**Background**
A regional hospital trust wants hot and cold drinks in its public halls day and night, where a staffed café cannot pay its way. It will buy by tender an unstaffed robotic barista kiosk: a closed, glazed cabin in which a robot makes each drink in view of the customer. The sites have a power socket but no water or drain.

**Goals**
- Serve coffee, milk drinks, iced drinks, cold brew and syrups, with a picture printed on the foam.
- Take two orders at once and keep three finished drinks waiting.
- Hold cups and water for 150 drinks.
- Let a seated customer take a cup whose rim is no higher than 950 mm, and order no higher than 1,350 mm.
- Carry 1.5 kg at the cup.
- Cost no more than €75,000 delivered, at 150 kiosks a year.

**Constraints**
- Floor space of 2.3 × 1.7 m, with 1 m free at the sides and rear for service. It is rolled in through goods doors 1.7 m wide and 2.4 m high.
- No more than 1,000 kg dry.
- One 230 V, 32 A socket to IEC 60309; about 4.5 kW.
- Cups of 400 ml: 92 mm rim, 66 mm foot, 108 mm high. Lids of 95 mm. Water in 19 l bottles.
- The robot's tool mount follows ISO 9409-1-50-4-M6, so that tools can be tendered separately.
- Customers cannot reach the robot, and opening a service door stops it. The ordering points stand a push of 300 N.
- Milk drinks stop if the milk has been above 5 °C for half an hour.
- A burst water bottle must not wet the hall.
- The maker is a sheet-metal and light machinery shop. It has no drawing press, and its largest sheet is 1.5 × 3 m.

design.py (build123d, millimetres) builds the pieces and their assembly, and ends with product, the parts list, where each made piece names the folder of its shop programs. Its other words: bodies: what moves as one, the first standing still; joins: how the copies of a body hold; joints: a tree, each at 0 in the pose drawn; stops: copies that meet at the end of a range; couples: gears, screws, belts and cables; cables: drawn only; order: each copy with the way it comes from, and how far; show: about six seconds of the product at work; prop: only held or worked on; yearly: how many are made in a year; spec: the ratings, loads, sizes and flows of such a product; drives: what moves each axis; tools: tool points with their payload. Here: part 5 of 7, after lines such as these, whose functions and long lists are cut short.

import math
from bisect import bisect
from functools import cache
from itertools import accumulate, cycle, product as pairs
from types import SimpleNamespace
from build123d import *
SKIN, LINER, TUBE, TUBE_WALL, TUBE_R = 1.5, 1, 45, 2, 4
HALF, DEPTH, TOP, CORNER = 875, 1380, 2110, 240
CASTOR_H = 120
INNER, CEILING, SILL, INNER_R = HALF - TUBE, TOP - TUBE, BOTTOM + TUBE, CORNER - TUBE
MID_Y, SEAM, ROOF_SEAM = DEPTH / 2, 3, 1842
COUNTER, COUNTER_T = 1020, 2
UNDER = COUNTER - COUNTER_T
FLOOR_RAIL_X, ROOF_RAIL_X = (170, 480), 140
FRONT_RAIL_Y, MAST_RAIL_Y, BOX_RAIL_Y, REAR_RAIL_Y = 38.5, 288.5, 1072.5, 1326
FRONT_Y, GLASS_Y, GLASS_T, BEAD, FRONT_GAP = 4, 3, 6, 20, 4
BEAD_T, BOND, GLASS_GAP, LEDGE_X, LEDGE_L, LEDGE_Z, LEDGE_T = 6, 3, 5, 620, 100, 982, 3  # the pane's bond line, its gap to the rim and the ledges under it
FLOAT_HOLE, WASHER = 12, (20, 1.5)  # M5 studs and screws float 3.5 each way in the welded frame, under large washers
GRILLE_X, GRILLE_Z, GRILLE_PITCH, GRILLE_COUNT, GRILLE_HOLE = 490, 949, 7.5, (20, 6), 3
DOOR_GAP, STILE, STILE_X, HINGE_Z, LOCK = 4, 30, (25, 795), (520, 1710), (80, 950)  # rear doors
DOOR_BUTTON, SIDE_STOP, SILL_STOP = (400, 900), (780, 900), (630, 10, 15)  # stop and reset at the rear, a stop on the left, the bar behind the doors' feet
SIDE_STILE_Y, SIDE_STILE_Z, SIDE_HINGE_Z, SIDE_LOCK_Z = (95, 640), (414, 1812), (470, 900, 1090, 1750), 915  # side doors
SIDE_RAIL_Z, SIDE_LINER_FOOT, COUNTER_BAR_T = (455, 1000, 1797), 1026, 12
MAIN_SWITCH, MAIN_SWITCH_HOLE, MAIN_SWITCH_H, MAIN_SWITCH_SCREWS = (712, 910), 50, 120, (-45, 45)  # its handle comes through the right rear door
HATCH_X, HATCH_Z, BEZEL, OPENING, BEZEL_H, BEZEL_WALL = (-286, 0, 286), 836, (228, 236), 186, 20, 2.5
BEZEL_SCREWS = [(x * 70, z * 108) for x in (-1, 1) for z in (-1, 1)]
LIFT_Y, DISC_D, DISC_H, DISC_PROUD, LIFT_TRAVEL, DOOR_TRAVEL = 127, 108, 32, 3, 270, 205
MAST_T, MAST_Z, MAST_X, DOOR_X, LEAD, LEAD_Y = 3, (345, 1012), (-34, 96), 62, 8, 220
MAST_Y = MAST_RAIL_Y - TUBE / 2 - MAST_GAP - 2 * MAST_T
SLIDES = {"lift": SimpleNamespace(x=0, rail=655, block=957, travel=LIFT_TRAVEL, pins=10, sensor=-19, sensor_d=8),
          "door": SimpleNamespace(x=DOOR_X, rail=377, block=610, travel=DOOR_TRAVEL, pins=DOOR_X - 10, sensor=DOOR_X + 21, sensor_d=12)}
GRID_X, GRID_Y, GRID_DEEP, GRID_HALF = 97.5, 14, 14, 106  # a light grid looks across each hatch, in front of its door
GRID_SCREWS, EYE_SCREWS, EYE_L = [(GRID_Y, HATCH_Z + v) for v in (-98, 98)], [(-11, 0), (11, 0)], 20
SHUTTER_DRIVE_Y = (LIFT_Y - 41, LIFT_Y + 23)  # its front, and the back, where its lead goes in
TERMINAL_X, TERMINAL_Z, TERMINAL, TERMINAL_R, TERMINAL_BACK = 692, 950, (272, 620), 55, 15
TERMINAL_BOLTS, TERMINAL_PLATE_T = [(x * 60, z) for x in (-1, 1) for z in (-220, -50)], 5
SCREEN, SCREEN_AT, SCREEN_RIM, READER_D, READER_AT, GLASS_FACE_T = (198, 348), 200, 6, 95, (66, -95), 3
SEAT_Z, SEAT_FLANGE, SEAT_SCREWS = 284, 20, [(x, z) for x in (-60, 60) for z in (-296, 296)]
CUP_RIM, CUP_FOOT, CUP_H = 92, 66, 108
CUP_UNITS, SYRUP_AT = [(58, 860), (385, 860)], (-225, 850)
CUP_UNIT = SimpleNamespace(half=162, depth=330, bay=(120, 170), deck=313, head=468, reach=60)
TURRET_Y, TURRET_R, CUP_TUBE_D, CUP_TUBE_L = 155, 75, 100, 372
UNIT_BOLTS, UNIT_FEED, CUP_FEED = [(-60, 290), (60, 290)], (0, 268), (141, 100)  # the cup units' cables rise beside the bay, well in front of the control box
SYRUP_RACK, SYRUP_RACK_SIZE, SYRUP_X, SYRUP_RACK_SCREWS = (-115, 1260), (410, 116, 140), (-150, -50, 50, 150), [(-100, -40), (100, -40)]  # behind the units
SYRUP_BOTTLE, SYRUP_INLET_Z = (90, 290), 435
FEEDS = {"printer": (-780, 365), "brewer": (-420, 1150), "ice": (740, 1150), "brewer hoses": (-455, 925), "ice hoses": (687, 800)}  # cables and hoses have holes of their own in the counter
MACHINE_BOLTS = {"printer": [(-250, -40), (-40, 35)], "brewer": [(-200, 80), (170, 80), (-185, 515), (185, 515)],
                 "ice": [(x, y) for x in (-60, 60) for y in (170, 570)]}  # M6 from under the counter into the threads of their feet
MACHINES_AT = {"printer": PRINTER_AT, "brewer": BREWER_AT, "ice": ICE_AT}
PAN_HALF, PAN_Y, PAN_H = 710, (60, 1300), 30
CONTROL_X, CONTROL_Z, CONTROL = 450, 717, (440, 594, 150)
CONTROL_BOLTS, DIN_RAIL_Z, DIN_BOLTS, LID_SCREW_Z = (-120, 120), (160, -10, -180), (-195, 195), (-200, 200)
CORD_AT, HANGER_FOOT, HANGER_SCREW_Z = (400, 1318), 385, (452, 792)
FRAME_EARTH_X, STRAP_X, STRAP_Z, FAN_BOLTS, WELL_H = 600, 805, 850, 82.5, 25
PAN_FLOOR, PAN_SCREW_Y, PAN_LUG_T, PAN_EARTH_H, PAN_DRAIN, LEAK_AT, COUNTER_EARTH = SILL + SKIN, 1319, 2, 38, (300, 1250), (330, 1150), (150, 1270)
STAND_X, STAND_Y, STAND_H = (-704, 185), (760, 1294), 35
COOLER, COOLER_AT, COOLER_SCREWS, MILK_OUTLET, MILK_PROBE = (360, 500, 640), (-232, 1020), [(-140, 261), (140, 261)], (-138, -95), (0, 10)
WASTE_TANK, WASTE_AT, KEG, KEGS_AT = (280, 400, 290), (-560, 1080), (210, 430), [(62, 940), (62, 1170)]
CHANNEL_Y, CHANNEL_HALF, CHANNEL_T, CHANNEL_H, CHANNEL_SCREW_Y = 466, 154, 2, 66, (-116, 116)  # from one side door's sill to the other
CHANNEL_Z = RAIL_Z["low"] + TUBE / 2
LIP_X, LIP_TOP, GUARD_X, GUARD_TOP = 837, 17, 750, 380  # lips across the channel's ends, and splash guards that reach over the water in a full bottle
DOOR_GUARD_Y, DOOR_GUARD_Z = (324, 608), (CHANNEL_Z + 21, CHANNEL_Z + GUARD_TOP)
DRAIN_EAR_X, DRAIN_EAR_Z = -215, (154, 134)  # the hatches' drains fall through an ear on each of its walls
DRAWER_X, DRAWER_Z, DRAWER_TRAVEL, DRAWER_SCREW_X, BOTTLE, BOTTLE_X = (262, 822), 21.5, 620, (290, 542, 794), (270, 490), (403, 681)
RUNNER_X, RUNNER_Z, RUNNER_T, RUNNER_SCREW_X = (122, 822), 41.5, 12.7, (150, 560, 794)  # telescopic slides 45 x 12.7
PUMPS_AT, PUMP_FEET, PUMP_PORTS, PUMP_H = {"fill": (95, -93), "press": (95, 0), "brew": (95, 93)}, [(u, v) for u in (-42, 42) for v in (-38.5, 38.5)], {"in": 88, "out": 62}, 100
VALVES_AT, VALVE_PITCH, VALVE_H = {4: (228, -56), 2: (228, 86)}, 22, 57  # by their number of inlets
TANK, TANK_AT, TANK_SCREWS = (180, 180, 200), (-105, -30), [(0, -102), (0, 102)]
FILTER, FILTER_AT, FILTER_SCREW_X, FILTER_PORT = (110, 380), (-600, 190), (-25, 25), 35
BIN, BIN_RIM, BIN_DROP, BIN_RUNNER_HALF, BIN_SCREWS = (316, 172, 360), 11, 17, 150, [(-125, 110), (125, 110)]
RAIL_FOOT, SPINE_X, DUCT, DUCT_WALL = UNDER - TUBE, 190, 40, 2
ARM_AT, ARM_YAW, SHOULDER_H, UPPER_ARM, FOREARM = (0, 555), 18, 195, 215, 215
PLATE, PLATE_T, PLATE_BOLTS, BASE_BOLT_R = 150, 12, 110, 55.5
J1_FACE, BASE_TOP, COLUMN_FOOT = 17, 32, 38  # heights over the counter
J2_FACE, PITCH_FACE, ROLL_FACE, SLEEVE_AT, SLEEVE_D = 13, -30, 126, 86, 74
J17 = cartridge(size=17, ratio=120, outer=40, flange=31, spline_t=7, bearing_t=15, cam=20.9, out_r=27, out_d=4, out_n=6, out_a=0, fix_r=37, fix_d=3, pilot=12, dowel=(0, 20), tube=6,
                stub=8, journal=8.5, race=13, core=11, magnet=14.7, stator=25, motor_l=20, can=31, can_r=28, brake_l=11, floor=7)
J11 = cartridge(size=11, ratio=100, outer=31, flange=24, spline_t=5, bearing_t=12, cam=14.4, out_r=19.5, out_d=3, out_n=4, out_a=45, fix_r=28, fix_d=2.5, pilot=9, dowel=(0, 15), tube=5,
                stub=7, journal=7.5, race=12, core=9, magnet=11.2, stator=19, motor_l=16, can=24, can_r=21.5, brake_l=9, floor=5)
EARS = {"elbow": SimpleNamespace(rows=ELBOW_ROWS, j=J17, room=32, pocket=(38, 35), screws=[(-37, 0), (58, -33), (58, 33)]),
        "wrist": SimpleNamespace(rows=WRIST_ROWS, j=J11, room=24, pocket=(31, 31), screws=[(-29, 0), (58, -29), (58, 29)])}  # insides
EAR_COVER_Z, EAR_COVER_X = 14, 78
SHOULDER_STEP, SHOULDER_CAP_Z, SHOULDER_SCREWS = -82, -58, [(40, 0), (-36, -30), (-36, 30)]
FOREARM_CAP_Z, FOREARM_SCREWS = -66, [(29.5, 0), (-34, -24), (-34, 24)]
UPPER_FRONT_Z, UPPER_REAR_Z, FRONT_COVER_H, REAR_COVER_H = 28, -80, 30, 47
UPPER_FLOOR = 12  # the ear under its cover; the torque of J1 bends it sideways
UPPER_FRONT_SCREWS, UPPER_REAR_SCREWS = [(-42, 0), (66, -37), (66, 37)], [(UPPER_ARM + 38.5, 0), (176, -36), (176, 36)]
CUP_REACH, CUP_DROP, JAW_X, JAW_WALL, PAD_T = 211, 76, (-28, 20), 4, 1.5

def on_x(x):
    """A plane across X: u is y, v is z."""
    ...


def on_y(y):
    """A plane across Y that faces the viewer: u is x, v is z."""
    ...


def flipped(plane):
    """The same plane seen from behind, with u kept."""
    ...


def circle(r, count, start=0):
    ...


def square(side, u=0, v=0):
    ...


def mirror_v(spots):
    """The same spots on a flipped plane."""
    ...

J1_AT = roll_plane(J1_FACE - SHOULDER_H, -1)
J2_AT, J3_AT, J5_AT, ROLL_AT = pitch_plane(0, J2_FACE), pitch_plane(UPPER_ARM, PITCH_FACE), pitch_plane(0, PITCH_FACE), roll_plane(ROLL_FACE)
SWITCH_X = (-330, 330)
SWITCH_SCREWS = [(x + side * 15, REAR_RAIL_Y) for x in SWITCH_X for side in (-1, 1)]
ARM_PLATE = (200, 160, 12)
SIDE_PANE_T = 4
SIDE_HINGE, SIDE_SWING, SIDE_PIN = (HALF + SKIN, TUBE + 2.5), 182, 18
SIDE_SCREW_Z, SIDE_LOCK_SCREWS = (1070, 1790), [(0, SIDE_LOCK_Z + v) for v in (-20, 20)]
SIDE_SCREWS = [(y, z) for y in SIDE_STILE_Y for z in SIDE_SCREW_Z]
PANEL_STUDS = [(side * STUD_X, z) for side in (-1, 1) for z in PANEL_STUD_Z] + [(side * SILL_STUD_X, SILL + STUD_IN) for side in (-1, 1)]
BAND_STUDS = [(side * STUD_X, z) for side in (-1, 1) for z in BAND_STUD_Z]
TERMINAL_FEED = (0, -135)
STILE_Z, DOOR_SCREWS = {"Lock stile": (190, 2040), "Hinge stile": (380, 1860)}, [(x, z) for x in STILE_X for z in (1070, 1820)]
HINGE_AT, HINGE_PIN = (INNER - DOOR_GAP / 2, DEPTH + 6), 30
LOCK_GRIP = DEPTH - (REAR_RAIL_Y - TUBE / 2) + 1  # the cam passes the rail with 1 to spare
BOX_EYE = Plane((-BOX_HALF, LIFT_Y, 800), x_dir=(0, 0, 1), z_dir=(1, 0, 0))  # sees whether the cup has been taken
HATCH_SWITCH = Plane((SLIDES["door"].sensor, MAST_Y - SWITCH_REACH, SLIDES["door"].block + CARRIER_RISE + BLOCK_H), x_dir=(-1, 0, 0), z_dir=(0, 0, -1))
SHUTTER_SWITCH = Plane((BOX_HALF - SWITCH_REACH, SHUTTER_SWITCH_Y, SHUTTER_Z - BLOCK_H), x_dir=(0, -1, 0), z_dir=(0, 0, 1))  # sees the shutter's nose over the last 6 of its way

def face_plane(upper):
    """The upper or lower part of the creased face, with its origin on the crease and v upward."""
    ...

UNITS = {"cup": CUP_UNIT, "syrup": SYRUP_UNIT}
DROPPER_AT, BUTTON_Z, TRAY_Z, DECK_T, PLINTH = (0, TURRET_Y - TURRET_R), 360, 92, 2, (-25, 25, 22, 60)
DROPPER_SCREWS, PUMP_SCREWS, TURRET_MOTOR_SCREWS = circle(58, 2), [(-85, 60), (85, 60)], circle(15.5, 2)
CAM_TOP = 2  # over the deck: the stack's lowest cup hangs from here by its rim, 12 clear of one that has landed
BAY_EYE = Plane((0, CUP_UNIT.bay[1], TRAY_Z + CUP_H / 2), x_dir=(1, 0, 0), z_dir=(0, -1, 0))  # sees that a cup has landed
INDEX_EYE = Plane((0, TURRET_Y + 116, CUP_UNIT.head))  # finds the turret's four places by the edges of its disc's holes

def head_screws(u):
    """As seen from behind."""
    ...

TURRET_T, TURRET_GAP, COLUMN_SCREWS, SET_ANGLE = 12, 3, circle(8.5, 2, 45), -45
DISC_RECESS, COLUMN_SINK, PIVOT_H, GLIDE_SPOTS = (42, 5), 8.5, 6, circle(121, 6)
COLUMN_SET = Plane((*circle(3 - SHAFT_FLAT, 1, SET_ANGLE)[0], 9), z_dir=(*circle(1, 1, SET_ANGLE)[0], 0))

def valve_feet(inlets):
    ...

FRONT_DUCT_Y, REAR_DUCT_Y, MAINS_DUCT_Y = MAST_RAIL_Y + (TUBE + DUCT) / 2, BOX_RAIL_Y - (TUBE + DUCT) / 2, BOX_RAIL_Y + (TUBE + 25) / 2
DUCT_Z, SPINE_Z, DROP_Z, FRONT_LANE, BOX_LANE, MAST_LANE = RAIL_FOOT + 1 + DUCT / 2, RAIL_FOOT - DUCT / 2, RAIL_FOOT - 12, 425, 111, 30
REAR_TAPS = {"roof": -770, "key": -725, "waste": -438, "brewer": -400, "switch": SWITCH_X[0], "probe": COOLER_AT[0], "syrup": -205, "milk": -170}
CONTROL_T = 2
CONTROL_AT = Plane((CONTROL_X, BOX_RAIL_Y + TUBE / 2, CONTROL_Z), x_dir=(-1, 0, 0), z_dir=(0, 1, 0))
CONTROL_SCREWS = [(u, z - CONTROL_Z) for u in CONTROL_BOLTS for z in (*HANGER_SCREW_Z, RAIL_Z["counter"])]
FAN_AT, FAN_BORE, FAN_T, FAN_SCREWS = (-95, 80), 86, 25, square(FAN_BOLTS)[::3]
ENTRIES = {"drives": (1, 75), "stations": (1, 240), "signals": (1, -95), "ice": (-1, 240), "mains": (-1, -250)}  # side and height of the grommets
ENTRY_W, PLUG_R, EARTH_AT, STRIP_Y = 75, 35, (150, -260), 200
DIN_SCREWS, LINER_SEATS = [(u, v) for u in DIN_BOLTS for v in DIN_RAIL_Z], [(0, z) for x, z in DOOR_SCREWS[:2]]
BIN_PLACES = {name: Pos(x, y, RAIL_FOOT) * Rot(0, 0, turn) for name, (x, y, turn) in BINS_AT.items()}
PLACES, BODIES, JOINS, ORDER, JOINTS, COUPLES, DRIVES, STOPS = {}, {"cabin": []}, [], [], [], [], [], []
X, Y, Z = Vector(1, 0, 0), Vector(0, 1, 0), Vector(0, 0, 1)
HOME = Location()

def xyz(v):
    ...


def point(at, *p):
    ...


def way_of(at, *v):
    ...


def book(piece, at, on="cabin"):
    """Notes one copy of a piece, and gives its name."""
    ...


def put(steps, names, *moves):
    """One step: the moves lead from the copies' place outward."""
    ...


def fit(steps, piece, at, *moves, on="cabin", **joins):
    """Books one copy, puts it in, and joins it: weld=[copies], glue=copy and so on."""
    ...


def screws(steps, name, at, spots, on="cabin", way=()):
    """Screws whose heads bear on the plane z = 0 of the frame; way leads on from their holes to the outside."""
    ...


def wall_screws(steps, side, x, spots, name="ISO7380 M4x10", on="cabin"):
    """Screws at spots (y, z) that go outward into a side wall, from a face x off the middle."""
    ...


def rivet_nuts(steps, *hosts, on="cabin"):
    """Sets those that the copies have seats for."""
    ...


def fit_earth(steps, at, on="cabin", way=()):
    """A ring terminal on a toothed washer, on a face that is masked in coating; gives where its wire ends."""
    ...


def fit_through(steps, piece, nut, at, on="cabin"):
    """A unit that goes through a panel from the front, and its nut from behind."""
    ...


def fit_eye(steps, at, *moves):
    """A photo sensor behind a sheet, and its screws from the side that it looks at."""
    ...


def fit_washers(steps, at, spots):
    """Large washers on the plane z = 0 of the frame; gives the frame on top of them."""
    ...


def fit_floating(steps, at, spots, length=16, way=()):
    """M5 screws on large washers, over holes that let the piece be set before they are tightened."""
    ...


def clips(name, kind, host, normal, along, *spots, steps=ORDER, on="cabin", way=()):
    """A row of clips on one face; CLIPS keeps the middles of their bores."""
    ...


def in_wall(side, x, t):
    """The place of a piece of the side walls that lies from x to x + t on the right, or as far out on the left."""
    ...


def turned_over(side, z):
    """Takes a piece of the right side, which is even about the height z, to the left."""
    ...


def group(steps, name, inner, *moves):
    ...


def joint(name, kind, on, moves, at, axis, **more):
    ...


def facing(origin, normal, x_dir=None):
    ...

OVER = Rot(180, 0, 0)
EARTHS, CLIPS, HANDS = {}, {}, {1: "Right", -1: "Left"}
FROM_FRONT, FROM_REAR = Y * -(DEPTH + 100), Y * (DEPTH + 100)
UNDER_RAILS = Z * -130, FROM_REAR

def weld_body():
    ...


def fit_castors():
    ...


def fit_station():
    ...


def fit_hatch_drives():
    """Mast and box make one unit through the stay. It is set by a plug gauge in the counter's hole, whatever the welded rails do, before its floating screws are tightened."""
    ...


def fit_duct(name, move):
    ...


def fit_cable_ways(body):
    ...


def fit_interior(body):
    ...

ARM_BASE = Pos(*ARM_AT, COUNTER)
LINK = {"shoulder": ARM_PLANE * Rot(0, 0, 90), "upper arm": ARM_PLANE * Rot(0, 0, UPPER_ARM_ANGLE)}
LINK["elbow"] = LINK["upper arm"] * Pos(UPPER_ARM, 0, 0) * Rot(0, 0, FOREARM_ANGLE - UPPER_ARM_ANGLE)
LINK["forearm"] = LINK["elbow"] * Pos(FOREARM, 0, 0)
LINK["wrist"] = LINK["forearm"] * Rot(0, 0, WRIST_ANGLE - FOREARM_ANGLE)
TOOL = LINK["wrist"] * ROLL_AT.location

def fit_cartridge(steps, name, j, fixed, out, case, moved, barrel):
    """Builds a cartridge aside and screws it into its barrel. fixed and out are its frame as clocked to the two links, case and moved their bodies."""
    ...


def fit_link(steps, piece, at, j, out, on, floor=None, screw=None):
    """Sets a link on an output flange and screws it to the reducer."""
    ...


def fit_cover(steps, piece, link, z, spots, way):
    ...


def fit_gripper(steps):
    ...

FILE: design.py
def fit_arm():
    steps, shoulder, upper = [], LINK["shoulder"], LINK["upper arm"]
    column = fit(steps, "Shoulder", shoulder, on="shoulder")
    base_out = ARM_BASE * Pos(0, 0, J1_FACE) * OVER
    fit_cartridge(steps, "J1", J17, shoulder * J1_AT.location, base_out, "shoulder", "cabin", column)
    light = fit(steps, "Light ring", ARM_BASE, Z * -30)
    JOINS.append([light, fit_link(steps, "Base", ARM_BASE, J17, base_out, "cabin", J1_FACE - PLATE_T), "glue"])
    fit(steps, "Base plate", ARM_BASE, Z * -20)
    for spot in circle(BASE_BOLT_R, 4, 30):
        screws(steps, "ISO4762 M5x16", ARM_BASE * Pos(0, 0, J1_FACE), [spot], way=[Z * 14, Vector(spot)])
    out = upper * Pos(0, 0, J2_FACE)
    fit_cartridge(steps, "J2", J17, shoulder * J2_AT.location, out, "shoulder", "upper arm", column)
    fit_cover(steps, "Shoulder cap", "shoulder", SHOULDER_CAP_Z, SHOULDER_SCREWS, -1)
    barrel = fit_link(steps, "Upper arm", upper, J17, out, "upper arm", UPPER_FLOOR, "ISO4762 M4x30")
    for name, link, holder, seat_at, roll, after in (("J3", "elbow", "upper arm", J3_AT, "J4", "forearm"), ("J5", "wrist", "forearm", J5_AT, "J6", "tool")):
        at, e = LINK[link], EARS[link]
        out, end = at * Pos(0, 0, PITCH_FACE), at * ROLL_AT.location
        fit_cartridge(steps, name, e.j, LINK[holder] * seat_at.location, out, holder, link, barrel)
        if link == "elbow":
            fit_cover(steps, "Upper arm cover", holder, UPPER_FRONT_Z, UPPER_FRONT_SCREWS, 1)
            fit_cover(steps, "Upper arm cap", holder, UPPER_REAR_Z, UPPER_REAR_SCREWS, -1)
        else:
            fit_cover(steps, "Forearm cap", holder, FOREARM_CAP_Z, FOREARM_SCREWS, -1)
        ear = fit_link(steps, link.capitalize(), at, e.j, out, link)
        sleeve = fit(steps, link.capitalize() + " sleeve", end, way_of(end) * 20, on=link, glue=ear)
        fit_cartridge(steps, roll, J11, end, end, link, after, sleeve)
        fit_cover(steps, link.capitalize() + " cover", link, EAR_COVER_Z, e.screws, 1)
        barrel = fit_link(steps, "Forearm" if link == "elbow" else "Tool flange", LINK.get(after, TOOL), J11, end, after)
    fit_gripper(steps)
    group(ORDER, "arm", steps, Z * 130, FROM_FRONT)
    screws(ORDER, "ISO4762 M8x25", Pos(*ARM_AT, UNDER - ARM_PLATE[2]) * OVER, square(PLATE_BOLTS), way=(Z * -120, FROM_REAR))
    cup = facing(point(TOOL, -CUP_DROP, 0, CUP_REACH), Z)
    held = fit(ORDER, "Cup", cup, Z * 130, FROM_FRONT, on="held cup")
    joint("held cup", "slide", "tool", "held cup", cup.position, Z, range=[0, 130], comes_out=True)
    STOPS.append({"joint": "held cup", "at": 0, "between": [held, "Jaw pad-1"]})


# ---- Stations on the counter
def fit_turret(head, at, k, hood):
    axis, turret, u = at * Pos(0, TURRET_Y), f"turret {k}", CUP_UNIT
    put(head, [motor := book("Turret motor", axis * Pos(0, 0, u.head - SKIN)), shaft := book("Turret motor shaft", axis * Pos(0, 0, u.head - SKIN), turret)], Z * -200)
    fit(head, "Turret pivot", top := axis * Pos(0, 0, u.head), Z * 40)
    screws(head, "ISO7380 M3x12", top * Pos(0, 0, PIVOT_H), TURRET_MOTOR_SCREWS)
    fit_eye(head, at * INDEX_EYE.location)
    for spot in GLIDE_SPOTS:
        fit(head, "Turret glide", top * Pos(*spot), Z * 10, glue=hood)
    foot, inner = axis * Pos(0, 0, u.head + TURRET_GAP), []
    low = fit(inner, "Turret disc", foot, on=turret)
    fit(inner, "Turret column", foot * Pos(0, 0, TURRET_T), Z * 20, on=turret)
    screws(inner, "ISO4762 M3x12", foot * Pos(0, 0, COLUMN_SINK) * OVER, mirror_v(COLUMN_SCREWS), turret)
    group(head, turret, inner, Z * 40)
    set_at = foot * Pos(0, 0, TURRET_T) * COLUMN_SET.offset(8).location
    put(head, [book("Set screw M4x8", set_at, turret)], way_of(set_at) * 15)
    for spot in circle(TURRET_R, 4):
        fit(head, "Cup tube", foot * Pos(*spot, TURRET_T / 2), Z * 20, on=turret)
    top = foot * Pos(0, 0, TURRET_T + CUP_TUBE_L)
    fit(head, "Turret disc", top * OVER, Z * 20, on=turret)
    fit(head, "Turret lid", top, Z * 20, on=turret)
    fit(head, "Turret knob", top * Pos(0, 0, 3), Z * 30, on=turret)
    joint(turret, "hinge", "cabin", turret, foot.position, Z)
    DRIVES.append({"joint": turret, "by": [motor, shaft], "rated": 1.5, "peak": 3, "speed": 30})


def fit_unit(kind, spot, k):
    u, at, steps, name = UNITS[kind], Pos(*spot, COUNTER), [], kind.capitalize() + " unit "
    foot = fit(steps, name + "foot", at)
    sides = [fit(steps, name + "side", at * turn, X * side * 30, weld=foot) for side, turn in ((1, HOME), (-1, Pos(0, 0, u.deck) * Rot(0, 180, 0)))]
    bay = fit(steps, name + "bay", at, Y * -200, weld=sides)
    if kind == "cup":
        tray = fit(steps, "Drip tray", at, Y * -200, weld=bay)
        fit(steps, "Tray plinth", at, Z * -60, weld=tray)
    shelf = fit(steps, name + "deck", at, Z * 30, weld=bay)
    deck, head = at * Pos(0, 0, u.deck + DECK_T), []
    rivet_nuts(steps, foot, shelf)
    fit(steps, "Deck grommet", deck * Pos(*UNIT_FEED), Z * 15, snap=shelf)
    hood = fit(head, name + "head", at)
    if kind == "cup":
        dropper = fit(steps, "Cup dropper", deck * Pos(*DROPPER_AT), Z * 60)
        screws(steps, "ISO7380 M4x8", deck * Pos(*DROPPER_AT, -DECK_T) * OVER, DROPPER_SCREWS)
        fit(steps, "Cold cup", deck * Pos(*DROPPER_AT, CAM_TOP + 3 - CUP_H), Z * 300, rests=dropper)
        fit_eye(steps, at * BAY_EYE.location, Y * 5, Z * -200)
        fit(steps, "Terminal strip", deck * Pos(0, STRIP_Y), Z * 60, glue=shelf)
        fit_through(head, "Button", "Button nut", at * on_y(-u.reach).location * Pos(0, BUTTON_Z))
        fit_turret(head, at, k, hood)
    else:
        fit(head, "Hose grommet", at * facing((0, u.depth, SYRUP_INLET_Z), Y), Y * 15, snap=hood)
        fit(steps, "Syrup pumps", deck, Z * 60)
        screws(steps, "ISO7380 M4x10", deck * Pos(0, 0, 3), PUMP_SCREWS)
    group(steps, f"{kind} head {k}", head, Z * 260)
    screws(steps, "ISO7380 M4x10", at * flipped(on_y(u.depth)).location, head_screws(u))
    group(ORDER, f"{kind} unit {k}", steps, FROM_REAR)
    screws(ORDER, "ISO7380 M4x10", Pos(*spot, UNDER) * OVER, mirror_v(UNIT_BOLTS), way=(Z * -70, FROM_REAR))
    if kind == "cup":
        fit(ORDER, "Small grommet", Pos(*spot, UNDER) * Pos(*CUP_FEED) * OVER, Z * -15, snap=COUNTER_NAME)
    else:
        fit(ORDER, "Unit grommet", Pos(*spot, UNDER) * Pos(*UNIT_FEED) * OVER, Z * -15, snap=foot)
        fit(ORDER, "Syrup tray", at, Y * -150, Z * 130, FROM_FRONT, rests=COUNTER_NAME)
        at, steps = Pos(*SYRUP_RACK, COUNTER), []
        rivet_nuts(steps, rack := fit(steps, "Syrup rack", at))
        group(ORDER, "syrup rack", steps, FROM_REAR)
        screws(ORDER, "ISO7380 M4x10", Pos(*SYRUP_RACK, UNDER) * OVER, mirror_v(SYRUP_RACK_SCREWS), way=(Z * -70, FROM_REAR))
        for x in SYRUP_X:
            fit(ORDER, "Syrup bottle", at * Pos(x, 0, SKIN), Z * (SYRUP_RACK_SIZE[2] + 5), FROM_REAR, rests=rack)


def fit_machines(counter):
    for machine, moves, names in (("printer", (X * 30, Z * 130, FROM_FRONT), ("Latte printer", "Latte printer screen")),
                                  ("brewer", (FROM_REAR,), ("Coffee machine", "Coffee machine hood", "Coffee machine fittings", "Coffee machine dial", "Coffee machine right insert", "Coffee machine left insert")),
                                  ("ice", (FROM_REAR,), ("Ice dispenser", "Ice dispenser head", "Ice dispenser screen"))):
        put(ORDER, [book(name, Pos(*MACHINES_AT[machine], COUNTER)) for name in names], *moves)
        screws(ORDER, "ISO7380 M6x12", Pos(*MACHINES_AT[machine], UNDER) * OVER, mirror_v(MACHINE_BOLTS[machine]), way=(Z * -80, FROM_REAR))
    for spot in FEEDS.values():
        fit(ORDER, "Counter grommet", Pos(*spot, UNDER) * OVER, Z * -15, snap=counter)


# ---- Under the counter
RAIL_UNITS = {  # row, place along it, width, height, depth
    "Leakage breaker": (0, -187, 36, 86, 75), "Branch breakers": (0, -133, 72, 86, 75), "Mains contactor": (0, (-88, -70), 17.5, 86, 70), "Contactor": (0, (-38.5, 7), 45, 80, 92),
    "Safety relay": (0, 52, 45, 99, 115), "Terminal blocks": (0, 130, 100, 60, 50),
    "Supply 48 V": (1, -140, 86, 125, 128), "Supply 24 V": (1, -68, 48, 125, 114), "PLC": (1, 15, 100, 100, 75), "Stepper drivers": (1, 128, 110, 110, 90),
    "Computer": (2, -95, 150, 110, 60), "Arm controller": (2, 35, 90, 110, 70), "Router": (2, 105, 36, 110, 90), "Amplifier": (2, 155, 50, 90, 60)}


def fit_stores(body):
    at, floor, steps = Pos(0, 0, SILL), Pos(0, 0, PAN_FLOOR), []
    tray = fit(steps, "Floor pan", at)
    for side in (-1, 1):
        fit(steps, "Floor pan end", at * Pos(side * (PAN_HALF - 3), 0), X * side * 20, weld=tray)
    for x in FLOOR_RAIL_X:
        fit(steps, "Pan lug", at * Pos(x, 0), Y * 20, weld=tray)
    rivet_nuts(steps, fit(steps, "Store stand", floor, Z * 50, weld=tray))
    EARTHS["pan"] = fit_earth(steps, stud := at * facing((FLOOR_RAIL_X[1], PAN_Y[1] + PAN_LUG_T, PAN_EARTH_H), Y, Z))
    fit(steps, "Earth nut", stud * Pos(0, 0, -PAN_LUG_T) * OVER, Y * -10)
    fit(steps, "Leak sensor", floor * Pos(*LEAK_AT), Z * 40, glue=tray)
    group(ORDER, "floor pan", steps, Z * 25, FROM_REAR)
    fit_floating(ORDER, at * Pos(0, PAN_SCREW_Y, PAN_LUG_T), [(x, 0) for x in FLOOR_RAIL_X], way=(Z * 60, FROM_REAR))
    fit(ORDER, "Drain cock", floor * Pos(*PAN_DRAIN), Z * 110, FROM_REAR)
    fit(ORDER, "Button nut", at * Pos(*PAN_DRAIN) * OVER, Z * -80)
    cooler, steps = floor * Pos(*COOLER_AT, STAND_H), []
    fit(steps, "Milk cooler", cooler)
    fit(steps, "Milk probe", cooler * Pos(*MILK_PROBE, COOLER[2]), Z * 130)
    group(ORDER, "cooler", steps, Z * 10, FROM_REAR)
    screws(ORDER, "ISO7380 M4x10", cooler * Pos(0, 0, 3), COOLER_SCREWS)
    for name, spot in [("Waste tank", WASTE_AT)] + [("Cold brew keg", spot) for spot in KEGS_AT]:
        fit(ORDER, name, floor * Pos(*spot), Z * 50, FROM_REAR, rests=tray)
    for place in BIN_PLACES.values():
        runners = []
        for turn in (HOME, Rot(0, 0, 180)):
            runners.append(fit(ORDER, "Bin runner", place * turn, Z * -30))
            screws(ORDER, "ISO7380 M4x10", place * turn * Pos(0, 0, -SKIN) * OVER, mirror_v(BIN_SCREWS))
        fit(ORDER, "Waste bin", place * Pos(0, 0, -BIN_DROP), Z * 4.5, way_of(place, 1, 0, 0) * 500, rests=runners)
    fit(ORDER, "Water filter", Pos(*FILTER_AT, RAIL_FOOT), Z * -20, X * -400)
    screws(ORDER, "ISO7380 M4x12", Pos(FILTER_AT[0], MAST_RAIL_Y, RAIL_FOOT - 5) * OVER, [(u, 0) for u in FILTER_SCREW_X])


CHANNEL_AT = Pos(0, CHANNEL_Y, CHANNEL_Z)


def fit_water():
    """The channel is fitted out on the bench, with empty bottles, and pushed in through a side door."""
    at, floor, steps, drawers = CHANNEL_AT, CHANNEL_AT * Pos(0, 0, CHANNEL_T), [], {}
    channel = fit(steps, "Drawer channel", at)
    for side in (-1, 1):
        fit(steps, "Channel lip", at * Pos(side * LIP_X, 0), X * side * 20, weld=channel)
        for way in (-1, 1):
            fit(steps, "Splash guard", at * Pos(side * GUARD_X, way * (CHANNEL_HALF + CHANNEL_T / 2)), Y * way * 30, weld=channel)
    rivet_nuts(steps, channel)
    for side, z in zip((-1, 1), DRAIN_EAR_Z):
        fit(steps, "Deck grommet", at * facing((DRAIN_EAR_X, side * CHANNEL_HALF, z), Y * side), Y * side * 15, snap=channel)
    for side, hand in HANDS.items():
        end, drawer = at * Rot(0, 0, 90 - 90 * side), hand.lower() + " drawer"
        walls = [end * Pos(0, 0, RUNNER_Z) * turn * Pos(0, CHANNEL_T - CHANNEL_HALF) for turn in (HOME, OVER)]
        for wall in walls:
            put(steps, pair := [book("Slide track", wall), book("Slide runner", wall, drawer)], way_of(wall, 0, 1, 0) * 20, Z * 70)
            screws(steps, "ISO7380 M4x6", wall * on_y(-CHANNEL_T).location, [(x, 0) for x in RUNNER_SCREW_X])
        drawers[drawer] = end, fit(steps, "Bottle drawer", end, Z * 70, on=drawer)
        for wall in walls:
            screws(steps, "ISO7380 M4x6", wall * flipped(on_y(RUNNER_T + SKIN)).location, [(x, 0) for x in DRAWER_SCREW_X], drawer)
        joint(drawer, "slide", "cabin", drawer, point(end, RUNNER_X[1], 0, RUNNER_Z), X * side, range=[0, DRAWER_TRAVEL], holds_by=pair, after={hand.lower() + " side door": 90})
        STOPS.extend({"joint": drawer, "at": stop, "between": pair[::-1]} for stop in (0, DRAWER_TRAVEL))
    for name, spot, feet in (("Water pump", PUMPS_AT["fill"], PUMP_FEET), ("Water pump", PUMPS_AT["press"], PUMP_FEET), ("Brew pump", PUMPS_AT["brew"], PUMP_FEET),
                             ("Water valves", VALVES_AT[4], valve_feet(4)), ("Brew valves", VALVES_AT[2], valve_feet(2)), ("Transfer tank", TANK_AT, TANK_SCREWS)):
        fit(steps, name, floor * Pos(*spot), Z * 220)
        screws(steps, "ISO7380 M4x10", floor * Pos(*spot, 3), feet)
    for drawer, (end, tray) in drawers.items():
        for x in BOTTLE_X:
            fit(steps, "Water bottle", end * Pos(x, 0, DRAWER_Z + SKIN), Z * 150, on=drawer, rests=tray)
    group(ORDER, "water channel", steps, Z * 10, X * 2.1 * HALF)
    for side in (-1, 1):
        fit_floating(ORDER, floor, [(side * (INNER + TUBE / 2), y) for y in CHANNEL_SCREW_Y])


PLUG_AT = (CORD_AT[0] - 160, CORD_AT[1], PLUG_R)


def fit_controls():
    EARTHS["counter"] = fit_earth(ORDER, stud := facing((*COUNTER_EARTH, UNDER), -Z, -Y), way=UNDER_RAILS)
    fit(ORDER, "Earth nut", stud * Pos(0, 0, -COUNTER_T) * OVER, Z * 10)
    at, steps, (wide, high, deep) = CONTROL_AT.location, [], CONTROL
    case = fit(steps, "Control box", at)
    rivet_nuts(steps, case)
    wall = at * on_x(CONTROL_T - wide / 2).location * Pos(*FAN_AT)
    fit(steps, "Fan", wall, Y * 160)
    screws(steps, "ISO4762 M4x35", wall * Pos(0, 0, FAN_T), FAN_SCREWS)
    rails = [fit(steps, "Top-hat rail", at * Pos(0, v, CONTROL_T), Y * 160) for v in DIN_RAIL_Z]
    screws(steps, "ISO7380 M4x8", at * Pos(0, 0, CONTROL_T + 1), DIN_SCREWS)
    EARTHS["box"] = fit_earth(steps, at * Pos(*EARTH_AT, CONTROL_T))
    fit(steps, "Earth nut", at * Pos(*EARTH_AT) * OVER, Y * -10)
    for side, v in ENTRIES.values():
        fit(steps, "Box grommet", at * facing((side * wide / 2, v, ENTRY_W), X * side), X * -side * 15, snap=case)
    for name, (row, places, *sizes) in RAIL_UNITS.items():
        for u in places if isinstance(places, tuple) else (places,):
            fit(steps, name, at * Pos(u, DIN_RAIL_Z[row], CONTROL_T), Y * 160, snap=rails[row])
    group(ORDER, "control box", steps, Y * 45, Z * -50, FROM_REAR)
    screws(ORDER, "ISO7380 M4x10", at * Pos(0, 0, CONTROL_T), CONTROL_SCREWS, way=(Y * 165, Z * -60, FROM_REAR))
    fit(ORDER, "Control lid", at, Y * 48, Z * -50, FROM_REAR)
    fit_through(ORDER, "Stop button", "Button nut", facing((-HALF - SKIN, *SIDE_STOP), -X))
    for side in (-1, 1):
        screws(ORDER, "ISO7380 M4x10", at * Plane((side * (wide / 2 + SKIN + 0.1), 0, deep - 12), x_dir=Y, z_dir=X * side).location, [(v, 0) for v in LID_SCREW_Z])
    for x in SWITCH_X:
        fit(ORDER, "Door switch", Pos(x, REAR_RAIL_Y, UNDER - TUBE), Y * 100)
    screws(ORDER, "ISO7380 M4x20", Pos(0, 0, UNDER - TUBE - 13) * OVER, mirror_v(SWITCH_SCREWS))
    for name, x in (("frame", FRAME_EARTH_X), ("left strap", -STRAP_X), ("right strap", STRAP_X)):
        EARTHS[name] = fit_earth(ORDER, facing((x, REAR_RAIL_Y, UNDER - TUBE), -Z, -Y))
    fit(ORDER, "Main switch", switch := Pos(MAIN_SWITCH[0], 0, RAIL_FOOT), Y * 120)
    screws(ORDER, "ISO7380 M4x12", switch * Pos(0, REAR_RAIL_Y, -5) * OVER, [(u, 0) for u in MAIN_SWITCH_SCREWS])
    fit(ORDER, "Cord gland", under := Pos(*CORD_AT, CASTOR_H) * OVER, Z * -15)
    fit(ORDER, "Gland nut", under * Pos(0, 0, -SKIN) * OVER, Z * 60, FROM_REAR)
    fit(ORDER, "Mains plug", facing(PLUG_AT, -X), FROM_REAR)

# ---- The front: panel, band with hatches and terminals, glass
def fit_terminal(steps, side):
    at, inner = Pos(side * TERMINAL_X, FRONT_Y - TERMINAL_BACK, TERMINAL_Z), []
    back = fit(inner, "Terminal back", at)
    fit(inner, "Terminal shell", at, Y * 120, weld=back)
    rivet_nuts(inner, back)
    fit(inner, "Terminal grommet", at * flipped(on_y(0)).location * Pos(*mirror_v([TERMINAL_FEED])[0]), Y * 15, snap=back)
    seat_name = fit(face := [], "Terminal seat", at)
    rivet_nuts(face, seat_name)
    upper, lower = at * face_plane(1).location, at * face_plane(0).location
    put(face, [glass := book("Terminal glass", upper), screen := book("Terminal screen", upper)], way_of(upper) * 60)
    JOINS.extend([[glass, seat_name, "glue"], [screen, glass, "glue"]])
    fascia = fit(face, "Terminal fascia", lower, Y * -40, glue=seat_name)
    fit(face, "Card pad", lower, way_of(lower) * 20, glue=seat_name)
    put(face, [bezel := book("Reader ring", lower * Pos(*READER_AT)), book("Reader", lower * Pos(*READER_AT))], way_of(lower) * 50)
    JOINS.append([bezel, fascia, "glue"])
    group(inner, f"terminal face {side}", face, Y * -120)
    screws(inner, "ISO7380 M4x10", at * flipped(on_y(0)).location, mirror_v(SEAT_SCREWS))
    for u in sorted({u for u, v in TERMINAL_BOLTS}):
        fit(steps, "Terminal spacer", at * Pos(u, 0, 0), Y * -20)
    group(steps, f"terminal {side}", inner, Y * -40)
    screws(steps, "ISO4762 M5x30", fit_washers(steps, at * flipped(on_y(TERMINAL_BACK + SKIN + TERMINAL_PLATE_T)).location, mirror_v(TERMINAL_BOLTS)), mirror_v(TERMINAL_BOLTS))


def studded(piece, spots):
    """A front sheet with its pressed-in studs."""
    steps = []
    sheet = fit(steps, piece, HOME)
    for x, z in spots:
        fit(steps, "Stud", facing((x, FRONT_Y, z), Y), Y * -15, press=sheet)
    return sheet, steps


def nut_studs(spots, t):
    """Washers and nuts behind tabs or plates of that thickness, by way of the side doors' openings."""
    for x, z in spots:
        at, way = facing((x, FRONT_Y + SKIN + t, z), Y), (Y * 200, Z * (750 - z), X * math.copysign(HALF, x))
        fit(ORDER, "Large washer", at, *way)
        fit(ORDER, "Nut", at * Pos(0, 0, WASHER[1]), *way)


def fit_front(body):
    panel, steps = studded("Front panel", PANEL_STUDS)
    for x in HATCH_X:
        fit(steps, "Sill gutter", Pos(x, 0), Y * 40, glue=panel)
    group(ORDER, "front panel", steps, Y * -100)
    nut_studs(PANEL_STUDS, 3)
    for side, ledge in body.ledges.items():
        fit(ORDER, "Setting block", Pos(side * LEDGE_X, 0, LEDGE_Z + LEDGE_T), Y * -30, glue=ledge)
    bond = fit(ORDER, "Glazing bond", HOME, Y * -60, glue=[body.bead, COUNTER_NAME])
    fit(ORDER, "Front pane", HOME, Y * -60, glue=bond)
    band, steps = studded("Band", BAND_STUDS)
    for x in HATCH_X:
        fit(steps, "Bezel", Pos(x, 0, HATCH_Z), Y * -40)
        screws(steps, "TAPPING 2.9x9.5", Pos(x, 0, HATCH_Z) * flipped(on_y(FRONT_Y + SKIN)).location, BEZEL_SCREWS)
    for side in (-1, 1):
        fit(steps, "Speaker", Pos(side * GRILLE_X, FRONT_Y + SKIN, GRILLE_Z), Y * 30, glue=band)
        fit(steps, "Band grommet", facing((side * TERMINAL_X, FRONT_Y + SKIN, TERMINAL_Z + TERMINAL_FEED[1]), Y), Y * 15, snap=band)
    group(ORDER, "band", steps, Y * -80)
    nut_studs(BAND_STUDS, TERMINAL_PLATE_T)
    for side in (-1, 1):
        fit_terminal(ORDER, side)


# ---- Side doors and rear doors: each is welded and coated by itself, fitted out, and hung last
def hang(door, steps, hinge, axis, pin, away, swing):
    """Lowers the open door onto its pins, and swings it shut."""
    group(ORDER, door, steps, Z * (pin + 2), away * 120)
    ORDER[-1]["turn"] = {"at": xyz(hinge.position), "axis": xyz(axis), "angle": 90}
    joint(door, "hinge", "cabin", door, hinge.position, axis, range=[0, swing], holds_by="hand", lifts_off=True)


def fit_side_door(body, side):
    hand, steps, inner, inside, out = HANDS[side], [], [], HALF - STILE, X * side
    door = hand.lower() + " side door"
    fit(ORDER, "Side lock", turned_over(side, SIDE_LOCK_Z), out * -40)
    wall_screws(ORDER, side, INNER - 28, [(MID_Y + u, z) for u, z in SIDE_LOCK_SCREWS], "ISO4762 M4x35")
    EARTHS[hand.lower() + " side strap"] = fit_earth(ORDER, facing((side * STRAP_X, FRONT_RAIL_Y, UNDER - TUBE), -Z, Y), way=(Z * -40, Y * 200, out * 300))
    leaf = fit(steps, "Window panel", in_wall(side, HALF, SKIN), on=door)
    stiles = [fit(steps, "Side stile", Pos(side * (HALF - STILE / 2), y) * Rot(0, 0, 90 - 90 * side), out * -40, on=door, weld=leaf) for y in SIDE_STILE_Y]
    rails = [fit(steps, "Side door rail", Pos(side * (HALF - STILE / 2), 0, z), out * -40, on=door, weld=[*stiles, leaf]) for z in SIDE_RAIL_Z]
    fit(steps, "Door splash guard", turned_over(side, sum(DOOR_GUARD_Z) / 2), out * -40, on=door, weld=[stiles[1], rails[0]])
    for z in SIDE_HINGE_Z:
        fit(steps, hand + " side hinge door leaf", hinge := Pos(side * SIDE_HINGE[0], SIDE_HINGE[1], z), Y * -35, on=door, weld=leaf)
    rivet_nuts(steps, *stiles, on=door)
    fit(steps, "Side pane", in_wall(side, HALF - SIDE_PANE_T, SIDE_PANE_T), out * -40, on=door, glue=leaf)
    liner = fit(inner, "Side door liner", in_wall(side, inside - LINER, LINER), on=door)
    fit(inner, "Side door reveal", in_wall(side, inside, STILE - SIDE_PANE_T - 1), out * 20, on=door, weld=liner)
    group(steps, door + " liner", inner, out * -40)
    wall_screws(steps, side, inside - LINER, SIDE_SCREWS, on=door)
    EARTHS[door] = fit_earth(steps, facing((side * inside, SIDE_STILE_Y[0], SIDE_LOCK_Z), -out, -Z), on=door)
    fit(steps, "Striker", facing((side * inside, SIDE_STILE_Y[1], SIDE_LOCK_Z), -out), out * -12, on=door)
    hang(door, steps, hinge, Z * -side, SIDE_PIN, out, SIDE_SWING)
    STOPS.extend([{"joint": door, "at": 0, "between": [leaf, body.posts[side][0]]}, {"joint": door, "at": SIDE_SWING, "between": [leaf, body.front[side]]}])


def fit_door(body, side):
    door, turn, steps = HANDS[side].lower() + " door", Rot(0, 0, 90 - 90 * side), []
    inside, lock = DEPTH - SKIN - STILE - LINER, door + " lock"
    leaf = fit(steps, "Rear door", Pos(0, DEPTH - SKIN / 2) * turn, on=door)
    stiles = [fit(steps, name, Pos(side * x, DEPTH - SKIN - STILE / 2), Y * -40, on=door, weld=leaf) for name, x in zip(("Lock stile", "Hinge stile"), STILE_X)]
    for z in HINGE_Z:
        moving = fit(steps, HANDS[side] + " hinge door leaf", hinge := Pos(side * HINGE_AT[0], HINGE_AT[1], z), Y * 30, on=door, weld=leaf)
    rivet_nuts(steps, *stiles, on=door)
    EARTHS[door] = fit_earth(steps, facing((side * STILE_X[1], inside + LINER, STRAP_Z), -Y, -Z), on=door)
    fit(steps, "Door magnet", Pos(side * SWITCH_X[1], 0, UNDER - TUBE), Y * -20, on=door, glue=leaf)
    fit(steps, "Door seal", Pos(0, DEPTH - 9) * turn, X * -side * 20, on=door, glue=stiles[0])
    fit_through(steps, "Stop button" if side > 0 else "Reset switch", "Button nut", facing((side * DOOR_BUTTON[0], DEPTH, DOOR_BUTTON[1]), Y), door)
    clips(door, "Cable clip", leaf, -Y, X, *[(side * x, DEPTH - SKIN, STRAP_Z - 30) for x in (730, 450)], steps=steps, on=door)
    if side < 0:
        fit(steps, "Blanking plug", facing((-MAIN_SWITCH[0], DEPTH, MAIN_SWITCH[1]), Y), Y * 15, on=door, snap=leaf)
    fit(steps, "Door liner", Pos(0, inside + LINER / 2) * turn, Y * -30, on=door)
    screws(steps, "ISO7380 M4x10", on_y(inside), [(side * x, z) for x, z in DOOR_SCREWS], door)
    at = facing((side * LOCK[0], DEPTH, LOCK[1]), Y, Z * side)
    put(steps, [barrel := book("Lock barrel", at, door), plug := book("Lock plug", at, lock)], Y * 100)
    fit(steps, "Lock nut", at * Pos(0, 0, -SKIN) * OVER, Y * -85, on=door)
    fit(steps, "Lock cam", at, Y * -15, on=lock)
    screws(steps, "ISO7380 M4x8", at * Pos(0, 0, -LOCK_GRIP - 3) * OVER, [(0, 0)], lock)
    hang(door, steps, hinge, Z * -side, HINGE_PIN, Y, 180)
    joint(lock, "hinge", door, lock, at.position, Y * -side, range=[0, 90], holds_by=[barrel, plug])
    STOPS.extend([{"joint": door, "at": 0, "between": [stiles[0], body.cross[0]]}, {"joint": door, "at": 180, "between": [moving, body.hinges[side, "rear"][-1]]}])


BODY = weld_body()
fit_castors()
fit_station()
fit_hatch_drives()
fit_cable_ways(BODY)
COUNTER_NAME = fit_interior(BODY)
fit_arm()
fit_machines(COUNTER_NAME)
for number, spot in enumerate(CUP_UNITS, 1):
    fit_unit("cup", spot, number)
fit_unit("syrup", SYRUP_AT, 1)
fit_duct("Mains duct", Z * -70)
fit_front(BODY)
fit_stores(BODY)
fit_water()
fit_controls()
fit_side_door(BODY, -1)
fit_side_door(BODY, 1)
fit_door(BODY, -1)
fit_door(BODY, 1)


# ======================================================================== Cables and hoses
# Rail      Source                                   Feeds
# 230 V     cord, 32 A, main switch, leakage breaker 6 A cooler; 6 A both supplies; over both mains contactors in series, 16 A coffee machine and 6 A ice dispenser and printer
# Earth     bar among the terminal blocks            a core in each mains cable; a stud each in the control box and on frame, counter and floor pan; a strap to each of the four doors
# 48 V      supply, 10 A                             both contactors in series and a 6.3 A fuse, then the arm's cable from board to board; the controller keeps it to 6 A and burns off braking
# 24 V      supply, 20 A, fused at the terminals     PLC, safety relay, stepper drivers, computer, router, amplifier, each terminal (1.2 A), display, lights, fans
# 24 V safe the safety relay's contacts, 8 A         the PLC's motor outputs: turrets, droppers, syrup pumps, both water pumps, the brew pump, one valve of each block and the shutters (7.8 A in all)
# Data      router, with its antenna on the roof     Ethernet to computer, PLC, arm controller, terminals and printer; HDMI from the computer to the display; serial lines to coffee machine and ice dispenser
# J1 to J6  a driver board each: a MOSFET bridge for the motor (size 17: 5 A, 10 A for a second; size 11: 1.6 A), a switch for the brake (24 V by PWM, 0.2 A), a chip for each encoder ring
# Gripper   the motor's own driver with an output for its brake, 48 V and CAN, on the last length of the arm's cable; it stops at 0.6 N m, and at 0.3 on paper and plastic cups
# Lifts and doors: a stepper driver each, its current set for the peak force in DRIVES, with an output for the brake; the lifts' home sensors and the boxes' cup sensors on PLC inputs
# Turrets, index and cup sensors, droppers, buttons, shutters, pumps, valves and level switches: PLC, one cable a unit
# The leak sensor, wet at 2 mm (3.5 l), stops the pumps and shuts the valves. Milk over 5 C for 15 minutes, a broken probe or an empty cooler locks milk drinks out until staff reset them
# The safety relay reads each of these on two channels, and what it cuts is held by its brake:
#   either stop button, rear door switch or side lock   cuts the 48 V and the mains contactors, all six steppers and the safe 24 V, until the key switch on the rear door is turned
#   a door's hatch switch, within 6 mm of shut          cuts that hatch's lift and shutter, which stand within 0.05 s; the door laps its lip for 0.1 s more
#   both switches of one hatch, door and shutter        cuts the 48 V contactors; a door is opened only under a shut shutter, so the arm keeps its power and works on through every pickup
#   a light grid, when a beam is broken                 cuts that hatch's door, which stops within 5 of the 16 mm that lie between beam and lip
# The arm's cable is four loose FEP wires (2 x 0.5 mm2 and a CAN pair), which twist through a joint's range; it and all other cables of several cores are drawn as one
CABLES, BUS_D, EARTH_GREEN = [], 3.5, "#7fa51e plastic"


def cable(d, *corners, finish="black rubber"):
    """Through corners on the cabin, or (body, corner); each corner is rounded to a good three diameters, or as far as there is room."""
    bodies, points = zip(*[(c[0], Vector(c[1])) if isinstance(c, tuple) and isinstance(c[0], str) else ("cabin", Vector(c)) for c in corners])
    runs = [b - a for a, b in zip(points, points[1:])]
    ways = [run.normalized() for run in runs]
    cuts = [0, *(3.2 * d * math.tan(math.radians(a.get_angle(b)) / 2) for a, b in zip(ways, ways[1:])), 0]
    room = [min((run.length - 0.1) / max(a + b, 0.1), 1) for run, a, b in zip(runs, cuts, cuts[1:])]
    through = [(bodies[0], points[0], ways[0])]
    for k in range(1, len(runs)):
        cut = cuts[k] * min(room[k - 1:k + 1])
        through += [(bodies[k], points[k] - ways[k - 1] * cut, ways[k - 1]), (bodies[k], points[k] + ways[k] * cut, ways[k])][:1 + (cut > 0.1)]
    CABLES.append({"d": d, "finish": finish, "through": [[on, xyz(at), xyz(way)] for on, at, way in through + [(bodies[-1], points[-1], ways[-1])]]})


# ---- In the control box: u across, v up, w out from its back
def in_box(*corners):
    return [point(CONTROL_AT.location, *c) for c in corners]


def terminal(name, u, way, w):
    """A terminal in the top (1) or bottom (-1) of a unit on the rails."""
    row, places, wide, high, deep = RAIL_UNITS[name]
    return (u, DIN_RAIL_Z[row] + way * high / 2, w)


def wire(d, start, end, v):
    """From terminal to terminal along the lane at the height v."""
    cable(d, *in_box(start, (start[0], v, start[2]), (end[0], v, end[2]), end))


def leave(start, entry, dv, dw):
    """From a terminal out through a grommet, off its middle by dv and dw; also gives the y and z at which it runs on."""
    side, v = ENTRIES[entry]
    corners = in_box(start, (start[0], v + dv, start[2]), (side * (CONTROL[0] / 2 - 12), v + dv, ENTRY_W + dw))
    return corners, corners[-1].Y, corners[-1].Z


LANES = cycle(pairs(range(-12, 13, 4), range(-21, 22, 6)))  # places in the spine's section: up, across


def spine(start, entry, dv, dw, y):
    """From a terminal out of the box and forward in the spine duct, to y."""
    corners, back, z = leave(start, entry, dv, dw)
    up, across = next(LANES)
    x, level = SPINE_X + across, SPINE_Z + up
    return corners + [Vector(x, back, z), Vector(x, back - 30 * (abs(z - level) < 40), level), Vector(x, y, level)]


def ducted(start, entry, dv, dw, duct_y, x, drop=True):
    """On from the spine along the front or the rear duct to x, and down out of it."""
    *corners, last = spine(start, entry, dv, dw, duct_y)
    y, z = duct_y + (last.X - SPINE_X) / 3, DUCT_Z + (last.Z - SPINE_Z) / 2
    if abs(x - SPINE_X) < DUCT / 2:
        return corners + [last + Y * 80, Vector(x, duct_y, DROP_Z)]
    return corners + [Vector(last.X, y, last.Z), Vector(last.X, y, z), Vector(x, y, z)] + [Vector(x, y, DROP_Z)] * drop


def tapped_off(start, entry, dv, dw, tap):
    return ducted(start, entry, dv, dw, REAR_DUCT_Y, REAR_TAPS[tap])


def raised(corners, z):
    return corners + [Vector(corners[-1].X, corners[-1].Y, z)]


def held(name, way, off=(0, 0, 0), part=slice(None)):
    """Corners straight through a row of clips, off their middles."""
    row = [at + Vector(off) for at in CLIPS[name][part]]
    return [row[0] - way * 25, *row[1:-1], row[-1] + way * 25]


def wire_controls():
    for d, start, end, v in (
            (5, ("Leakage breaker", -194, -1, 50), ("Branch breakers", -158, -1, 50), 95), (5, ("Branch breakers", -115, -1, 20), ("Supply 48 V", -165, 1, 20), 85),
            (5, ("Branch breakers", -104, -1, 20), ("Supply 24 V", -55, 1, 20), 85), (4, ("Supply 48 V", -110, 1, 70), ("Contactor", -45, -1, 70), 95),
            (4, ("Contactor", -35, 1, 30), ("Contactor", 10, 1, 30), 220), (4, ("Contactor", 18, -1, 14), ("Terminal blocks", 90, -1, 14), 103),
            (5, ("Supply 24 V", -80, 1, 30), ("Terminal blocks", 105, -1, 30), 95), (3, ("Safety relay", 55, 1, 50), ("Contactor", 18, 1, 50), 222),
            (3, ("Safety relay", 55, 1, 65), ("Contactor", -45, 1, 65), 222), (3, ("Terminal blocks", 92, 1, 14), ("Safety relay", 62, 1, 14), 222),
            (3, ("Terminal blocks", 120, -1, 12), ("PLC", 55, 1, 12), 88), (4, ("Terminal blocks", 135, -1, 20), ("Stepper drivers", 176, 1, 14), 103),
            (3, ("Safety relay", 60, -1, 50), ("Stepper drivers", 90, 1, 50), 97), (4, ("PLC", 50, -1, 14), ("Stepper drivers", 95, -1, 14), -82),
            (4, ("Supply 24 V", -80, -1, 14), ("Computer", -140, 1, 14), -98), (3, ("Supply 24 V", -70, -1, 14), ("Arm controller", 5, 1, 14), -110),
            (3, ("Supply 24 V", -60, -1, 22), ("Router", 98, 1, 22), -110), (3, ("Supply 24 V", -50, -1, 30), ("Amplifier", 140, 1, 30), -110),
            (4, ("Computer", -120, -1, 20), ("Router", 98, -1, 20), -255), (4, ("Arm controller", 35, -1, 35), ("Router", 112, -1, 35), -255),
            (3, ("Computer", -135, -1, 12), ("Amplifier", 165, -1, 12), -250), (4, ("PLC", 30, -1, 40), ("Router", 112, 1, 40), -85),
            (5, ("Safety relay", 44, -1, 30), ("PLC", 8, 1, 30), 72), (3, ("Safety relay", 36, -1, 20), ("PLC", -8, 1, 20), 66),
            (5, ("Branch breakers", -160, 1, 20), ("Mains contactor", -92, 1, 20), 226), (4, ("Branch breakers", -142, 1, 32), ("Mains contactor", -85, 1, 32), 222),
            (3, ("Mains contactor", -93, -1, 44), ("Mains contactor", -73, -1, 44), 105), (3, ("Mains contactor", -85, -1, 36), ("Mains contactor", -65, -1, 36), 105),
            (3, ("Safety relay", 46, 1, 10), ("Mains contactor", -70, 1, 10), 224), (3, ("Safety relay", 38, 1, 10), ("Mains contactor", -88, 1, 10), 230)):
        wire(d, terminal(*start), terminal(*end), v)
    cable(3, *in_box(terminal("Arm controller", 69, 1, 48), (69, -98, 48), (69, -98, 130), (150, 100, 130), (150, 100, 28), terminal("Terminal blocks", 150, -1, 28)))
    cable(3, *in_box(terminal("Supply 24 V", -85, -1, 80), (-85, FAN_AT[0], 80), (CONTROL_T + FAN_T - CONTROL[0] / 2, *FAN_AT)))
    cable(3, *in_box(terminal("Terminal blocks", 175, -1, 12), (175, 112, 12), (200, 90, 14), (200, -215, 14), (200, EARTH_AT[1], CONTROL_T + 2.9)), EARTHS["box"], finish=EARTH_GREEN)
    lane = CONTROL_X + CONTROL[0] / 2 + 25
    corners, y, z = leave(terminal("Terminal blocks", 175, 1, 12), "ice", -8, -8)
    lug = EARTHS["frame"]
    cable(4, *corners, (lane, y, z), (lane, lug.Y - 40, z), lug - Y * 40, lug, finish=EARTH_GREEN)
    corners, y, z = leave(terminal("Terminal blocks", 170, 1, 20), "stations", 16, -8)
    lug = EARTHS["counter"]
    cable(4, *corners, (lug.X, y, z), lug - Y * 30, lug, finish=EARTH_GREEN)
    corners, y, z = leave(terminal("Terminal blocks", 165, 1, 12), "ice", -14, 0)
    lug = EARTHS["pan"]
    cable(4, *corners, (lane - 10, y, z), (lane - 10, y + 70, z - 100), (lane - 10, y + 70, HANGER_FOOT), lug + Z * 60, lug, finish=EARTH_GREEN)
    for name, way in (("left", -Y), ("right", -Y), ("left side", Y * 0.4), ("right side", Y * 0.4)):  # each strap hangs in a loop, for the door's whole swing
        door, bend = name + " door", EARTHS[name + " strap"] + way * 32
        end = EARTHS[door]
        cable(4, EARTHS[name + " strap"], bend, bend - Z * 230, (door, (end.X, end.Y, bend.Z - 230)), (door, end), finish=EARTH_GREEN)
    for side in (-1, 1):
        row, x, door = held(("lock", side), X * side), side * (INNER - 55), HANDS[side].lower() + " door"
        corners = raised(spine(terminal("Safety relay", 50 + 4 * side, 1, 98), "stations", 13, 9 + 3 * side, row[0].Y), row[0].Z)
        cable(5, *corners, *row, (x, row[0].Y + 30, row[0].Z), (x, MID_Y - 90, row[0].Z), (x, MID_Y - 60, SIDE_LOCK_Z), (side * (INNER - 28), MID_Y - 60, SIDE_LOCK_Z))
        start, clip = terminal("Safety relay", 38 + 4 * side, 1, 88), CLIPS["loop", side][0]
        corners, y, z = leave(start, "ice", -2, 18)
        corners = corners + [(clip.X, y, z)] if side > 0 else tapped_off(start, "stations", -2, 18, "key")
        (u, w), back, loop, row = DOOR_BUTTON, DEPTH - (40 if side > 0 else 30), STRAP_Z - 210, held(door, X * -side)  # to the stop button or the key switch, with a loop for the door's swing
        cable(4, *corners, clip - Y * 25, clip + Y * 18, (clip.X, clip.Y + 18, loop),
              *[(door, c) for c in ((row[0].X, row[0].Y, loop), *row, (side * u, 1315, row[0].Z), (side * u, 1315, w), (side * u, back, w))])
    corners = ducted(terminal("Safety relay", 62, 1, 72), "stations", 8, -16, REAR_DUCT_Y, CLIPS["stop"][0].X, False)
    cable(4, *corners, *held("stop", -Y), (30 - INNER, SIDE_STOP[0], DROP_Z), (30 - INNER, *SIDE_STOP), (40 - HALF - SKIN, *SIDE_STOP))
    (x, y), u, foot, low = CORD_AT, MAIN_SWITCH[0], RAIL_FOOT - MAIN_SWITCH_H, CONTROL_Z + ENTRIES["mains"][1]
    cable(13, PLUG_AT, (x, y, PLUG_R), (x, y, 290), (u + 18, y, 360), (u + 18, y, foot))
    cable(13, (u - 2, y, foot), (u - 2, y, low), (u + 5, 1170, low), *in_box((-160, -250, ENTRY_W), (-178, -190, 130), (-200, -130, 138), (-200, 180, 138), (-187, 265, 128), (-187, 265, 40),
                                                                          terminal("Leakage breaker", -187, 1, 40)))


def wire_hatches():
    """From the front duct down the back of each mast, away from its screws, and forward along each box."""
    lift, door = SLIDES.values()
    for k, x in enumerate(HATCH_X):
        def out(start, dv, dw, u):
            return ducted(start, "drives", dv, dw, FRONT_DUCT_Y, x + u)

        at, row, edge, plug = Pos(x, 0, 0), CLIPS["mast", k + 1], x + MAST_X[1] + 10, MAST_Z[0] - 20
        for i, s in enumerate((lift, door)):
            off = X * (4.2 * i - 2.1) - Y * 1.5
            cable(4, *out(terminal("Stepper drivers", 104 + 20 * k + 10 * i, 1, 62 + 8 * i), 12 * (k - 1), 8 * i - 12, MAST_LANE), *held(("mast", k + 1), -Z, off),
                  (edge, row[0].Y, 440), (edge, MAST_Y, 415), (edge, MAST_Y + 5, plug), (x + s.x, MAST_Y + 5, plug), (x + s.x, LEAD_Y + 21.1, plug))
        cable(3, *out(terminal("PLC", 16 * k - 28, 1, 48), 12 * (k - 1), 4, lift.sensor), (x + lift.sensor, MAST_Y + 35, lift.block), (x + lift.sensor, MAST_Y + 18, lift.block))
        end, down = point(at * HATCH_SWITCH.location, 0, 0, -18), held(("mast", k + 1), -Z, Y * 2.5, slice(2))
        z = down[-1].Z
        cable(3, *out(terminal("Safety relay", 52 + 6 * k, -1, 84), 12 * (k - 1), 12, MAST_LANE), *down, (edge, down[-1].Y, z), (edge, end.Y, z), (end.X, end.Y, z), end)
        for side in (-1, 1):
            u = x + side * BOX_LANE
            cable(3, *out(terminal("Safety relay", 34 + 6 * k, -1, 76 + 18 * side), 6 * (k - 1), 18 * side, side * BOX_LANE), (u, GRID_Y, DROP_Z), (u, GRID_Y, HATCH_Z + GRID_HALF))
        end = point(at * BOX_EYE.location, 0, 0, -SKIN - EYE_L)
        cable(3, *out(terminal("PLC", 19 + 5 * k, 1, 40), 18, 6 * (k - 1), -BOX_LANE - 3), (x - BOX_LANE - 3, LEAD_Y, DROP_Z), end - X * 20 + Z * 40, end - X * 20, end)
        end = Vector(x - BOX_LANE - 30, SHUTTER_DRIVE_Y[1], RAIL_FOOT + 13)
        cable(3, *out(terminal("PLC", 5 * k - 5, 1, 56), -18, 6 * (k - 1) + 2, 3 - BOX_LANE), (x + 3 - BOX_LANE, MAST_Y - 10, DROP_Z), end + Y * 48, end)
        end = point(at * SHUTTER_SWITCH.location, 0, 0, -18)
        cable(3, *out(terminal("Safety relay", 55 + 6 * k, -1, 70), 6 * (k - 1), 8, BOX_LANE + 3), (x + BOX_LANE + 3, LEAD_Y, DROP_Z), end + Vector(8, 28, -9.5), end - Z * 9.5, end)


def wire_front():
    for side in (-1, 1):
        x, feed, lane = side * TERMINAL_X, TERMINAL_Z + TERMINAL_FEED[1], side * FRONT_LANE
        upper, lower = [Pos(x, FRONT_Y - TERMINAL_BACK, TERMINAL_Z) * face_plane(k).location for k in (1, 0)]
        edge, inside = SCREEN_AT - SCREEN[1] / 2 - SCREEN_RIM, point(upper, 0, -20, -20).Y
        for d, off, start, ends in ((6, -2.5, (terminal("Router", 105 + 10 * side, 1, 62), "signals", 0, 6 * side), [(-2.5, edge)]),  # its data, and its 24 V
                                    (4, 3.5, (terminal("Terminal blocks", 104 + 8 * side, -1, 24), "drives", -18, 4 * side), [(25, edge - 25), (25, edge)])):
            y = CLIPS["terminal", side][0].Y + off
            cable(d, *ducted(*start, FRONT_DUCT_Y, lane), (lane, LIFT_Y, DROP_Z), (lane, y, feed), (x + off, y, feed), (x + off, inside, feed), *[point(upper, *e, -20) for e in ends])
        cable(3, point(upper, 66, edge, -28), point(upper, 66, -25, -45), point(lower, READER_AT[0], READER_AT[1], -52), point(lower, *READER_AT, -36))
        cable(3, *ducted(terminal("Amplifier", 160 + 8 * side, 1, 40), "signals", 10, 6 * side, FRONT_DUCT_Y, lane), (lane, FRONT_Y + SKIN + 38, DROP_Z))


def on_channel(spot, u, v, high):
    return point(CHANNEL_AT, spot[0] + u, spot[1] + v, CHANNEL_T + high)


def on_cooler(u, v):
    return Vector(COOLER_AT[0] + u, COOLER_AT[1] + v, PAN_FLOOR + STAND_H + COOLER[2])


WASTE_TOP = PAN_FLOOR + WASTE_TANK[2] - 20
